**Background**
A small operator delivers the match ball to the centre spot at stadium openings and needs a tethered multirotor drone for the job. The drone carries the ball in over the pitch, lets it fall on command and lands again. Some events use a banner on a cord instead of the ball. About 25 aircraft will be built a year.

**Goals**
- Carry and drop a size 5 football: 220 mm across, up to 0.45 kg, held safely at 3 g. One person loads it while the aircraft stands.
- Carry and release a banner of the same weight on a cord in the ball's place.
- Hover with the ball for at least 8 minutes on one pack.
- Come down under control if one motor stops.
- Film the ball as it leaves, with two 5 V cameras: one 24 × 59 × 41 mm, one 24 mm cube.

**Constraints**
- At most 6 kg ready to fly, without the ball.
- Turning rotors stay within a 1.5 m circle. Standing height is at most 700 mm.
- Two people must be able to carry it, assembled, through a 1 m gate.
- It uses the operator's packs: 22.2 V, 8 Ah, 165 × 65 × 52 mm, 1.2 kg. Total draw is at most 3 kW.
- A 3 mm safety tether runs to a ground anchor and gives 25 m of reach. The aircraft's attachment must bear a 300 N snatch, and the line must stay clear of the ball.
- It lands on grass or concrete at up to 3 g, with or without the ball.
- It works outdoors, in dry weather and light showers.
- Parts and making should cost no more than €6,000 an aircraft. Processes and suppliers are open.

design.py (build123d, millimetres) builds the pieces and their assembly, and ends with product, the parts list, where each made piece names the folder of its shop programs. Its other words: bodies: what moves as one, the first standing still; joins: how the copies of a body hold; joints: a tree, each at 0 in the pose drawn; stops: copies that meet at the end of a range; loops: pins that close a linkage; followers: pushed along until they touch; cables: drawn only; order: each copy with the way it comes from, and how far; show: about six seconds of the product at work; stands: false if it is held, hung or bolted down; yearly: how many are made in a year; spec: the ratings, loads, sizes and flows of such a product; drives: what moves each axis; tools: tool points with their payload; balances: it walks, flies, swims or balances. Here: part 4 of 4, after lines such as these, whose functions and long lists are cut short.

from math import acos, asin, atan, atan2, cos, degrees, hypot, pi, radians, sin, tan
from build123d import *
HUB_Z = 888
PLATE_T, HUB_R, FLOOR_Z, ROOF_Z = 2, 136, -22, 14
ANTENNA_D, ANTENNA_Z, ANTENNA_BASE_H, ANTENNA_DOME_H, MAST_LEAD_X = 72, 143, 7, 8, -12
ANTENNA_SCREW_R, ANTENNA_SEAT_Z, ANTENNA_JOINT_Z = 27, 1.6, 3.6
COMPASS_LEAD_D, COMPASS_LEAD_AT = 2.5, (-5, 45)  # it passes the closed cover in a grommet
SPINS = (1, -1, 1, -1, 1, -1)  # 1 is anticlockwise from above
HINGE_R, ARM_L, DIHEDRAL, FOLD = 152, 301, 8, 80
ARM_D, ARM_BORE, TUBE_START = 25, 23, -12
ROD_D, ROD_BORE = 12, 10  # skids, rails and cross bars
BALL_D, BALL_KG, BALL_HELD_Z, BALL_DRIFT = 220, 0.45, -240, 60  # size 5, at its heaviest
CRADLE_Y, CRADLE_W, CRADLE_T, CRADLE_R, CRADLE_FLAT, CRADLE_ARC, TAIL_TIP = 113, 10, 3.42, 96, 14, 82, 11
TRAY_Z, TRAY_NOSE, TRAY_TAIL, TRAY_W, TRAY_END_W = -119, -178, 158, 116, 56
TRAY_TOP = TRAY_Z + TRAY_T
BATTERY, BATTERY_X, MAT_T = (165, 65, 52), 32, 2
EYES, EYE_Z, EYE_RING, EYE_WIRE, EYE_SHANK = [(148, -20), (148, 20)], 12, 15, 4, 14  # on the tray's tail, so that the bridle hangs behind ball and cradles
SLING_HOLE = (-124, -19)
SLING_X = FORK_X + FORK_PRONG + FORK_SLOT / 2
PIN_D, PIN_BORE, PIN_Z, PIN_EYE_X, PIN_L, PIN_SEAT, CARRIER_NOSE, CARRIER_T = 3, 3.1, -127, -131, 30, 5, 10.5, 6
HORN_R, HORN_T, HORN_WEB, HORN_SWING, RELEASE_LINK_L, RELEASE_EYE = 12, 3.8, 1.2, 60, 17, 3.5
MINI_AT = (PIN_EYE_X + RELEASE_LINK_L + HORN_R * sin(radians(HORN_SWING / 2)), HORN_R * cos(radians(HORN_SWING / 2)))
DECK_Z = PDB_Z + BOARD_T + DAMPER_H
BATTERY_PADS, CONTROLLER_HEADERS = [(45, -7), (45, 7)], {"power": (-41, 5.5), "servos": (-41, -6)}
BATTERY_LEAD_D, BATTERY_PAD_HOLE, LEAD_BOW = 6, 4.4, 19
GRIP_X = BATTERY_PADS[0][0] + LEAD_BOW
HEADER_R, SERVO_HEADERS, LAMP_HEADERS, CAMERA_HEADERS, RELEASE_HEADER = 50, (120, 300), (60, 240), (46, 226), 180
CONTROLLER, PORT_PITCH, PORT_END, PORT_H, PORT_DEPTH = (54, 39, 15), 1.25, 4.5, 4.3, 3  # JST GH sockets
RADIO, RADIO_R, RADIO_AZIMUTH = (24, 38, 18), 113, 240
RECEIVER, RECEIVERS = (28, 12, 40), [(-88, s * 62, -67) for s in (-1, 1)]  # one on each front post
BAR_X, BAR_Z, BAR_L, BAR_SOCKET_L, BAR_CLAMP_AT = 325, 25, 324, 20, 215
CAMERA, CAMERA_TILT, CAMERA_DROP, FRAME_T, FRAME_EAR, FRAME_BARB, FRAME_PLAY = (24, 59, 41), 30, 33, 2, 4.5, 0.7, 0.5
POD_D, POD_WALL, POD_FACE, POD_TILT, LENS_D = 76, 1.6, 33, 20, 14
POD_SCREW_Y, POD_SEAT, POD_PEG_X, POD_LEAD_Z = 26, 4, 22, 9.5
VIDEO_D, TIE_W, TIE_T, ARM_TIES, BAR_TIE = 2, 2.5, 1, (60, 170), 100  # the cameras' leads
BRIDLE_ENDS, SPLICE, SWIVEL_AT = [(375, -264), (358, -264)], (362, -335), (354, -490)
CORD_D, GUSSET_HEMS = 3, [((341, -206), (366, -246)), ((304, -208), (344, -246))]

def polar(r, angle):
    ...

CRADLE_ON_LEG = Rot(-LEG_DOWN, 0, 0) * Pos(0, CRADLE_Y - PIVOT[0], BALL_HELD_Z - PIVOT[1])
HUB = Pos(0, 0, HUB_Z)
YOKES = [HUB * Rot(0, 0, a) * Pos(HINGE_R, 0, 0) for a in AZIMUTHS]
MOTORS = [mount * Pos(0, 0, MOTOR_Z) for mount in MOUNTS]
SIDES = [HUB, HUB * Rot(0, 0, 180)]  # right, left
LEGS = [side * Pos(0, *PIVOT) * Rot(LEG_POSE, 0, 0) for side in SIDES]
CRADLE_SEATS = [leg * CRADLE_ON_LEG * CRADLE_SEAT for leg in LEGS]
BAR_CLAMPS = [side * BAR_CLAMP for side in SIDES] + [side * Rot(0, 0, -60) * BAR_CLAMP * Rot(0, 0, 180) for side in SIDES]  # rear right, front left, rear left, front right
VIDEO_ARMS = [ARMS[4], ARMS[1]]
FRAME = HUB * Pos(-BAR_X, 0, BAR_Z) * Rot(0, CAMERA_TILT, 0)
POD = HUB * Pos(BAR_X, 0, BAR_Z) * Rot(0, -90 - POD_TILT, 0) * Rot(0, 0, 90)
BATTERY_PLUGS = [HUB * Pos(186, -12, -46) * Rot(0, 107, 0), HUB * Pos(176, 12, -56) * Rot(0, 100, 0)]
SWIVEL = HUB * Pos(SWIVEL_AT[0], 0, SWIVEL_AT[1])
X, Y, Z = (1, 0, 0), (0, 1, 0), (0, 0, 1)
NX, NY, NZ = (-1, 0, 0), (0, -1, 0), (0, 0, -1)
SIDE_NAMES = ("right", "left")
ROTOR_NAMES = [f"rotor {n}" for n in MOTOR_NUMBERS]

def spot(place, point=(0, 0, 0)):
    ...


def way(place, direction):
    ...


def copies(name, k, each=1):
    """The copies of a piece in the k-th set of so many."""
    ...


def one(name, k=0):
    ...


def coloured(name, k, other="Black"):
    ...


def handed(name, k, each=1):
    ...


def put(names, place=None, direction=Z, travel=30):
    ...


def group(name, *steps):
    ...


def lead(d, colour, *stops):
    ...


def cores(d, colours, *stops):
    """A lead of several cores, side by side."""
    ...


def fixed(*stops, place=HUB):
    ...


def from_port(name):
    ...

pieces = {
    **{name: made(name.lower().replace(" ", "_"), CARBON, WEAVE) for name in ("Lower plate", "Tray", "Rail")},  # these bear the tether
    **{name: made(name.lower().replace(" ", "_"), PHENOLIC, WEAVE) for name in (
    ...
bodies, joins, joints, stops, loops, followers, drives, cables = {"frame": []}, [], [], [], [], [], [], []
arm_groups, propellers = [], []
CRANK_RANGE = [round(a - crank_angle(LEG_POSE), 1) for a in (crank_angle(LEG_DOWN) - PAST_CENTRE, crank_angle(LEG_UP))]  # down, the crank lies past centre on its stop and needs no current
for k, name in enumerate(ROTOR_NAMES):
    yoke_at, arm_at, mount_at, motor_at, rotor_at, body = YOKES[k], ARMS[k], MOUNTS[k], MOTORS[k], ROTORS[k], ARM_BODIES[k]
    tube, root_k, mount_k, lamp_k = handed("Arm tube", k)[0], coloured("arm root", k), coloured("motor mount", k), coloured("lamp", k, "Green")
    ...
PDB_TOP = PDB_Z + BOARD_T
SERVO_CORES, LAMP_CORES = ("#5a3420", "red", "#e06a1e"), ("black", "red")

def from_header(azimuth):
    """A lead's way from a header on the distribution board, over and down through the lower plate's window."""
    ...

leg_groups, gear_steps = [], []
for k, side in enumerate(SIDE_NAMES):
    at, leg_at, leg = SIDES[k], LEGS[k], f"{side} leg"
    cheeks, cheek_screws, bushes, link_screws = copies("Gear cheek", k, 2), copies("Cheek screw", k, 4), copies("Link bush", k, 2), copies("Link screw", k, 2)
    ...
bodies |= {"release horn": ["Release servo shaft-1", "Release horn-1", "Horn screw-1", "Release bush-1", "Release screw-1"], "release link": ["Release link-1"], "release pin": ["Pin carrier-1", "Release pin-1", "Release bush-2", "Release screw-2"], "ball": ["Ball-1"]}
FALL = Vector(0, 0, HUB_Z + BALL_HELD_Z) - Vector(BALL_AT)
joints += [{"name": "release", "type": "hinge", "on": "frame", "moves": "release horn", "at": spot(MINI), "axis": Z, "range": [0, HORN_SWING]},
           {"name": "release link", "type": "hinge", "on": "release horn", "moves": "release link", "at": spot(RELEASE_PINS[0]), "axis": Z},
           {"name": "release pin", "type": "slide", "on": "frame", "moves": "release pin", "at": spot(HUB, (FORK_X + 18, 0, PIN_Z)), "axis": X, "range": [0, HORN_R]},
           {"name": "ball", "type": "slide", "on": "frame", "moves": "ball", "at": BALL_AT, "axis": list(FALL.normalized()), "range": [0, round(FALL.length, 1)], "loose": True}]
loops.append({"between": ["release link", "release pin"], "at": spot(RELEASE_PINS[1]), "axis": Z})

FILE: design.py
drives.append({"joint": "release", "by": ["Release servo-1", "Release servo shaft-1"], "rated": 0.15, "peak": 0.4, "speed": 400, "brake": False})

# Satellite module, flight controller, radio and receivers sit on double-sided foam tape and peel off: "glue"
joins += [["Release pin-1", "Pin carrier-1", "glue"], ["Mast-1", "Mast foot-1", "glue"], ["Mast-1", "Antenna base-1", "glue"], ["Foot dowel-1", "Mast foot-1", "glue"], ["Cover grommet-1", "Hub cover-1", "press"],
          ["Mast pin-1", "Mast foot-1", "glue"], ["Mast pin-2", "Antenna base-1", "glue"], ["Satellite module-1", "Antenna base-1", "glue"], ["Flight controller-1", "Controller plate-1", "glue"],
          ["Telemetry radio-1", "Lower plate-1", "glue"], ["Receiver-1", "Tray post-4", "glue"], ["Second receiver-1", "Tray post-1", "glue"], ["Battery mat-1", "Tray-1", "glue"], *[[n, "Battery-1", "tie"] for n in copies("Battery strap", 0, 2)],
          *[[n, "Tray-1", "tie"] for n in copies("Battery strap", 0, 2)], ["Camera frame-1", "Cross bar-2", "clamp"], ["Camera-1", "Camera frame-1", "snap"], ["Pod front-1", "Cross bar-1", "clamp"], ["Pod back-1", "Cross bar-1", "clamp"], ["Pod camera-1", "Pod front-1", "glue"]]
bar_groups, bar_steps = [], []
for k, at in enumerate(SIDES):
    saddles = one("Right bar saddle", k), one("Left bar saddle", k)
    camera = [put("Camera frame-1", at, Y, 180), put("Frame screw-1", FRAME, Z, 12), put("Camera-1", FRAME, NX, 40)] if k else [
        put("@pod", POD, Z, 20), put("Pod back-1", POD, NZ, 20), put(copies("Pod screw", 0, 2), POD, NZ, 35)]
    bar_groups.append(group(f"bar {k}", put(one("Cross bar", k)), *camera, put(saddles[0], at, Y), put(saddles[1], at, NY)))
    bar_steps.append(put(f"@bar {k}", at, (1, 0, cos(radians(30)) * tan(radians(DIHEDRAL))), 60))
    for n, arm_k, name in zip((k, k + 2), ((4, 3), (1, 0))[k], saddles):
        joins += [[name, one("Cross bar", k), "glue"], *[[half, handed("Arm tube", arm_k)[0], "clamp"] for half in (name, one("Arm cap", n))]]
        bar_steps += [put(one("Arm cap", n), BAR_CLAMPS[n], Y, 20), put(copies("Bar screw", n, 2), BAR_CLAMPS[n], Y, 20)]

PORT_Z, BATTERY_END = DECK_Z + PLATE_T + CONTROLLER[2] / 2, BATTERY_X + BATTERY[0] / 2
ties = []
for k, (at, arm_at, arm_k) in enumerate(zip(SIDES, VIDEO_ARMS, (4, 1))):
    on_arm, on_bar = -(ARM_D + VIDEO_D) / 2, BAR_X - (ROD_D + VIDEO_D) / 2
    end = fixed(((-4, -44, -14), (-0.6, 0.5, -0.6)), ((-24, -28, -26), (0, 0.7, -0.7)), ((-CAMERA[0] / 2, -18, -CAMERA_DROP), X), place=FRAME) if k else fixed(
        ((POD_D / 2 + 2, 0, POD_LEAD_Z), NX), ((POD_D / 2 - 10, 0, POD_LEAD_Z), NX), ((12, 0, 16), NX), place=POD)
    cables.append(lead(VIDEO_D, "black", *fixed(*[((*polar(HEADER_R, CAMERA_HEADERS[0]), z), Z) for z in (PDB_TOP, -3)], ((47, 36, 9), X), place=at),
                       *fixed(((-40, -26, 10), X), ((10, -26, 4), X), *[((x, on_arm, 0), X) for x in ARM_TIES], place=arm_at),
                       *fixed(((on_bar, BAR_TIE + 15, BAR_Z), NY), ((on_bar, BAR_TIE - 25, BAR_Z), NY), place=at), *end))
    ties += [(n, handed("Arm tube", arm_k)[0]) for n in copies("Arm cable tie", k, 2)] + [(one("Bar cable tie", k), one("Cross bar", k))]
joins += [[n, tube, "tie"] for n, tube in ties]
for colour, (x, y), plug_at, loop in zip(("#d4232b", "black"), BATTERY_PADS, BATTERY_PLUGS, (
        [((252, -12, -65), (1, 0, -0.3)), ((268, -12, -85), NZ), ((246, -12, -105), NX), ((160, -12, -92), (-1, 0, 0.3)), ((BATTERY_END, -12, -80), NX)],
        [((246, 12, -72), (1, 0, -0.35)), ((264, 12, -96), NZ), ((238, 12, -121), NX), ((190, 12, -119), (-1, 0, 0.2)), ((TRAY_TAIL, 11, -109), (-1, 0, 0.35)), ((BATTERY_END, 12, -98), NX)])):
    down = GRIP_X + LEAD_BOW
    cables.append(lead(BATTERY_LEAD_D, colour, *fixed(((x, y, PDB_TOP), Z), ((GRIP_X, y, PDB_TOP + LEAD_BOW), X), ((down, y, PDB_TOP), NZ), ((down, y, FLOOR_Z), NZ), ((down + 20, y, FLOOR_Z - 20), X)), ("frame", plug_at, (0, 0, -27), Z)))
    cables.append(lead(BATTERY_LEAD_D, colour, ("frame", plug_at, (0, 0, 27), Z), *fixed(*loop)))
cables += [
    *[lead(2.5, "grey", from_port(name), *fixed(((*at, PORT_Z - 13), NZ), ((*at, PDB_TOP), NZ))) for name, at in CONTROLLER_HEADERS.items()],
    *cores(1.1, SERVO_CORES, *from_header(RELEASE_HEADER), *fixed(((MINI_AT[0] + 13, MINI_AT[1], TRAY_TOP + 17), NZ))),
    lead(COMPASS_LEAD_D, "black", from_port("satellite"), *fixed(((-5, 34, PORT_Z), Y), ((*COMPASS_LEAD_AT, 15), Z), ((*COMPASS_LEAD_AT, 19), Z), ((-5, 24, 42), (0, -1, 0.6)), ((-4, 0, 72), Z), ((-4, 0, 110), Z), ((MAST_LEAD_X, 0, ANTENNA_Z - 4), Z),
                                                      ((MAST_LEAD_X, 0, ANTENNA_Z + ANTENNA_SEAT_Z), Z))),
    *[lead(3, "#e06a1e", from_port(f"receiver {i + 1}"), *fixed(((-22, 34 * s, PORT_Z), (-0.7, s, 0)), ((-41, 56 * s, PORT_Z), (-0.4, s, -0.2)), ((-46, 76 * s, -16), NZ), ((-46, 74 * s, -34), NZ), ((x + RECEIVER[0] / 2, y, -58), NX)))
      for i, ((x, y, _), s) in enumerate(zip(RECEIVERS, (-1, 1)))],
    lead(2, "white", from_port("radio"), *fixed(((-22, -64, 0), (-0.6, -0.8, -0.3)), ((*polar(RADIO_R - RADIO[0] / 2, RADIO_AZIMUTH + 6), -12), (-0.5, -0.87, 0)))),
    lead(2.5, "white", *fixed(((RECEIVERS[0][0] + 10, RECEIVERS[0][1], RECEIVERS[0][2] - RECEIVER[2] / 2), (0.5, 0, -1)), ((-36, -66, -138), (0.7, 0, -1)))),  # the receiver's aerial
    lead(3, "white", *fixed(((BATTERY_END, -24, -82), X), ((BATTERY_END + 9, -26, -72), Z), ((BATTERY_END + 4, -28, -38), Z))),  # the pack's balance lead, for the charger
    lead(CORD_D, "#c8e63c", *fixed(((*SLING_HOLE, TRAY_Z - 2), Z), ((SLING_HOLE[0] - 9, SLING_HOLE[1], TRAY_TOP + 7), NX), ((TRAY_NOSE + 6, -14, TRAY_TOP + 2), NX), ((TRAY_NOSE - 5, -14, TRAY_Z - 8), NZ),
                                   ((TRAY_NOSE + 6, -16, TRAY_Z - 20), X), ((SLING_X, -14, PIN_Z), (0, 0.7, 0.7)), ((SLING_X, 0, PIN_Z + CORD_D), Y))),  # sling: knotted under the tray, its eye on the pin
]
# Each leg of the bridle is knotted on its eye bolt, and the tether runs on 25 m to a ground anchor
for (x, y), (end_x, end_z), (top, low), sag in zip(EYES, BRIDLE_ENDS, GUSSET_HEMS, (((238, -24, -127), (1, 0.2, -0.12)), ((212, 12, -148), (1, 0, -0.4)))):
    hem = [((u, 0, v), (low[0] - top[0], 0, low[1] - top[1])) for u, v in (top, low)]
    cables.append(lead(CORD_D, "#8fd0f0", *fixed(((x + 4, y + 4, TRAY_Z - EYE_Z), NY), ((x + 4, y - 1, TRAY_Z - EYE_Z), NY), ((x + 15, y - 12, TRAY_Z - EYE_Z), X), sag, *hem, ((end_x, 0, end_z), (0.4, 0, -1)))))
    cables.append(lead(CORD_D, "#c8e63c", *fixed(((end_x, 0, end_z), NZ), ((SPLICE[0], 0, SPLICE[1]), NZ))))
cables += [lead(CORD_D, "#c8e63c", *fixed(((SPLICE[0], 0, SPLICE[1]), NZ)), ("frame", SWIVEL, (0, 0, 20), NZ)),
           lead(CORD_D, "#c8e63c", ("frame", SWIVEL, (0, 0, -20), NZ), *fixed(((SWIVEL_AT[0] - 24, 0, 2 - HUB_Z), NZ)))]

ALL_YOKES = [coloured("yoke", k) for k in range(6)]
order = [
    *arm_groups, *leg_groups, group("pod", put("Pod front-1"), put("Pod camera-1", POD, NZ, 35)), *bar_groups,
    group("distribution", put("Distribution board-1"), put(copies("Arm plug", 0, 6), HUB, Z, 10)),
    group("upper plate", put("Upper plate-1"), put(copies("Cover nut", 0, 6), HUB, NZ, 5), put(copies("Knob wave washer", 0, 6), HUB, Z, 10), put(copies("Lock knob", 0, 6), HUB, Z, 10), put(copies("Knob washer", 0, 6), HUB, Z, 10),
          put(copies("Knob screw", 0, 6), HUB, Z, 25), put(copies("Knob nut", 0, 6), HUB, NZ, 10)),
    group("antenna", put("Antenna base-1"), put("Satellite module-1", HUB, Z, 10), put("Antenna dome-1", HUB, Z, 10), put(copies("Antenna screw", 0, 3), HUB, NZ, 12)),

    group("cover", put("Hub cover-1"), put("Cover grommet-1", HUB, Z, 10), put("Mast foot-1", HUB, Z, 5), put("Foot dowel-1", HUB, NZ, 10), put("Mast screw-1", HUB, NZ, 10), put("Mast-1", HUB, Z, 15), put("@antenna", HUB, Z, 15),
          put(copies("Mast pin", 0, 2), HUB, Y, 12)),
    group("pin", put("Pin carrier-1"), put("Release pin-1", HUB, NX, 10)),
    group("tray", put("Tray-1"), put("Release fork-1", HUB, NZ, 10), put(copies("Fork screw", 0, 2), HUB, Z, 10), put("@pin", HUB, X, 30), put(["Release servo-1", "Release servo shaft-1"], HUB, Z, 20),
          put("Nut plate-1", HUB, NZ, 20), put(copies("Release servo screw", 0, 2), HUB, Z, 25), put("Release horn-1", HUB, NZ, 10), put("Horn screw-1", HUB, NZ, 10),
          put("Release link-1", HUB, NZ, 10), put(copies("Release bush", 0, 2), HUB, NZ, 10),
          put(copies("Release screw", 0, 2), HUB, NZ, 10), put("Battery mat-1", HUB, Z, 10)),
    put("Lower plate-1"), put(ALL_YOKES, HUB, Z, 10), put(copies("Lower yoke screw", 0, 24), HUB, NZ, 10),
    put(copies("Gear block", 0, 2), HUB, NZ, 10), put(copies("Block screw", 0, 8), HUB, Z, 10), put(copies("Rail hanger", 0, 4), HUB, NZ, 10), put(copies("Hanger screw", 0, 8), HUB, Z, 10),
    put(copies("Board spacer", 0, 4), HUB, Z, 10), put("@distribution", HUB, Z, 45), put(copies("Damper", 0, 4), HUB, Z, 15), put(copies("Board screw", 0, 4), HUB, NZ, 15),
    put("Cord grip-1", HUB, Z, 40), put(copies("Grip screw", 0, 2), HUB, NZ, 15), put("Controller plate-1", HUB, Z, 25), put(copies("Damper screw", 0, 4), HUB, Z, 10), put("Flight controller-1", HUB, Z, 25), put("Telemetry radio-1", HUB, Z, 40),
    *[step for k in range(6) for step in (put(f"@arm {k}", HUB, Z, 45), put(one("Hinge bolt", k), YOKES[k], NY, 50), put(one("Hinge nut", k), YOKES[k], Y, 10))],
    put("@upper plate", HUB, Z, 25), put(copies("Upper yoke screw", 0, 24), HUB, Z, 10), put("@cover", HUB, Z, 20), put(copies("Cover screw", 0, 6), HUB, Z, 10),
    *gear_steps, put(copies("Rail", 0, 2), HUB, X, 240), put(["Tray post-2", "Tray post-3"], HUB, X, 40), put(["Tray post-1", "Tray post-4"], HUB, NX, 40), put(copies("Pinch screw", 0, 4), HUB, NZ, 15),
    put("@tray", HUB, NX, 350), put(copies("Tray screw", 0, 4), HUB, NZ, 12), put(copies("Eye bolt", 0, 2), HUB, NZ, 20), put(copies("Eye washer", 0, 2), HUB, Z, 15), put(copies("Eye nut", 0, 2), HUB, Z, 15),
    put(["Receiver-1", "Second receiver-1"], HUB, NX, 40), *bar_steps,
    {"put": ["Battery-1"], "path": [[0, 0, 12], [240, 0, 0]]}, *[{"put": [n], "in_place": "wound"} for n in [*copies("Battery strap", 0, 2), *dict(ties)]], put(["Red battery plug-1", "Black battery plug-1"], HUB, X, 40),
    *propellers, put(["Bridle gusset-1", "Swivel-1"], HUB, X), put("Ball-1", HUB, X, 250),
]


def flying(turns, seconds, legs=None, **move):
    if legs is not None:
        move |= {f"{side} crank": legs for side in SIDE_NAMES}
    return {"move": {**{name: 360 * turns * spin for name, spin in zip(ROTOR_NAMES, SPINS)}, **move}, "seconds": seconds, "steady": True}


product = {
    "name": "Tethered ball-drop hexacopter",
    "yearly": 25,
    "pieces": pieces,
    "bodies": bodies,
    "joins": joins,
    "joints": joints,
    "stops": stops,
    "loops": loops,
    "followers": followers,
    "drives": drives,
    "cables": cables,
    "order": order,
    "tools": [
        *[{"on": one("Cradle", k), "at": spot(LEGS[k] * CRADLE_ON_LEG, (0, -CRADLE_R, -BALL_D / 2)), "payload_kg": BALL_KG / 2} for k in (0, 1)],  # the ball between the cradles
        {"on": "Release pin-1", "at": spot(HUB, (SLING_X, 0, PIN_Z)), "payload_kg": BALL_KG},  # or a load of its weight on the sling
    ],
    "balances": True,
    "stands": False,
    "spec": {
        "grams": 5700,  # with the battery and leads, without the ball: an estimate
        "volts": 22.2,
        "watts": 3000,
        "loads": [
            {"on": "Motor plate-1", "newtons": 25, "way": way(MOTORS[0], Z)},  # one rotor's full thrust
            *[{"on": one("Cradle", k), "newtons": 7, "at": spot(at, (0, -BALL_D / 2, CRADLE_R)), "way": way(at, NY)} for k, at in enumerate(CRADLE_SEATS)],  # the ball at 3 g
            {"on": "Release pin-1", "newtons": 14},  # a sling load of its weight at 3 g
            *[{"on": n, "newtons": 150} for n in copies("Eye bolt", 0, 2)],  # the tether's 300 N
        ],
    },
    "show": [
        flying(0, 1, ball=round(FALL.length, 1)),  # the ball is loaded
        flying(1, 1, legs=CRANK_RANGE[0]),  # the cradles close
        flying(5, 1.5),
        flying(7, 0.8, legs=0),  # the legs let go
        flying(9, 0.7, legs=CRANK_RANGE[1], ball=0),
        flying(11, 0.6, release=HORN_SWING),  # the sling's pin is drawn
        flying(13, 0.8, legs=0, release=0),
    ],
}
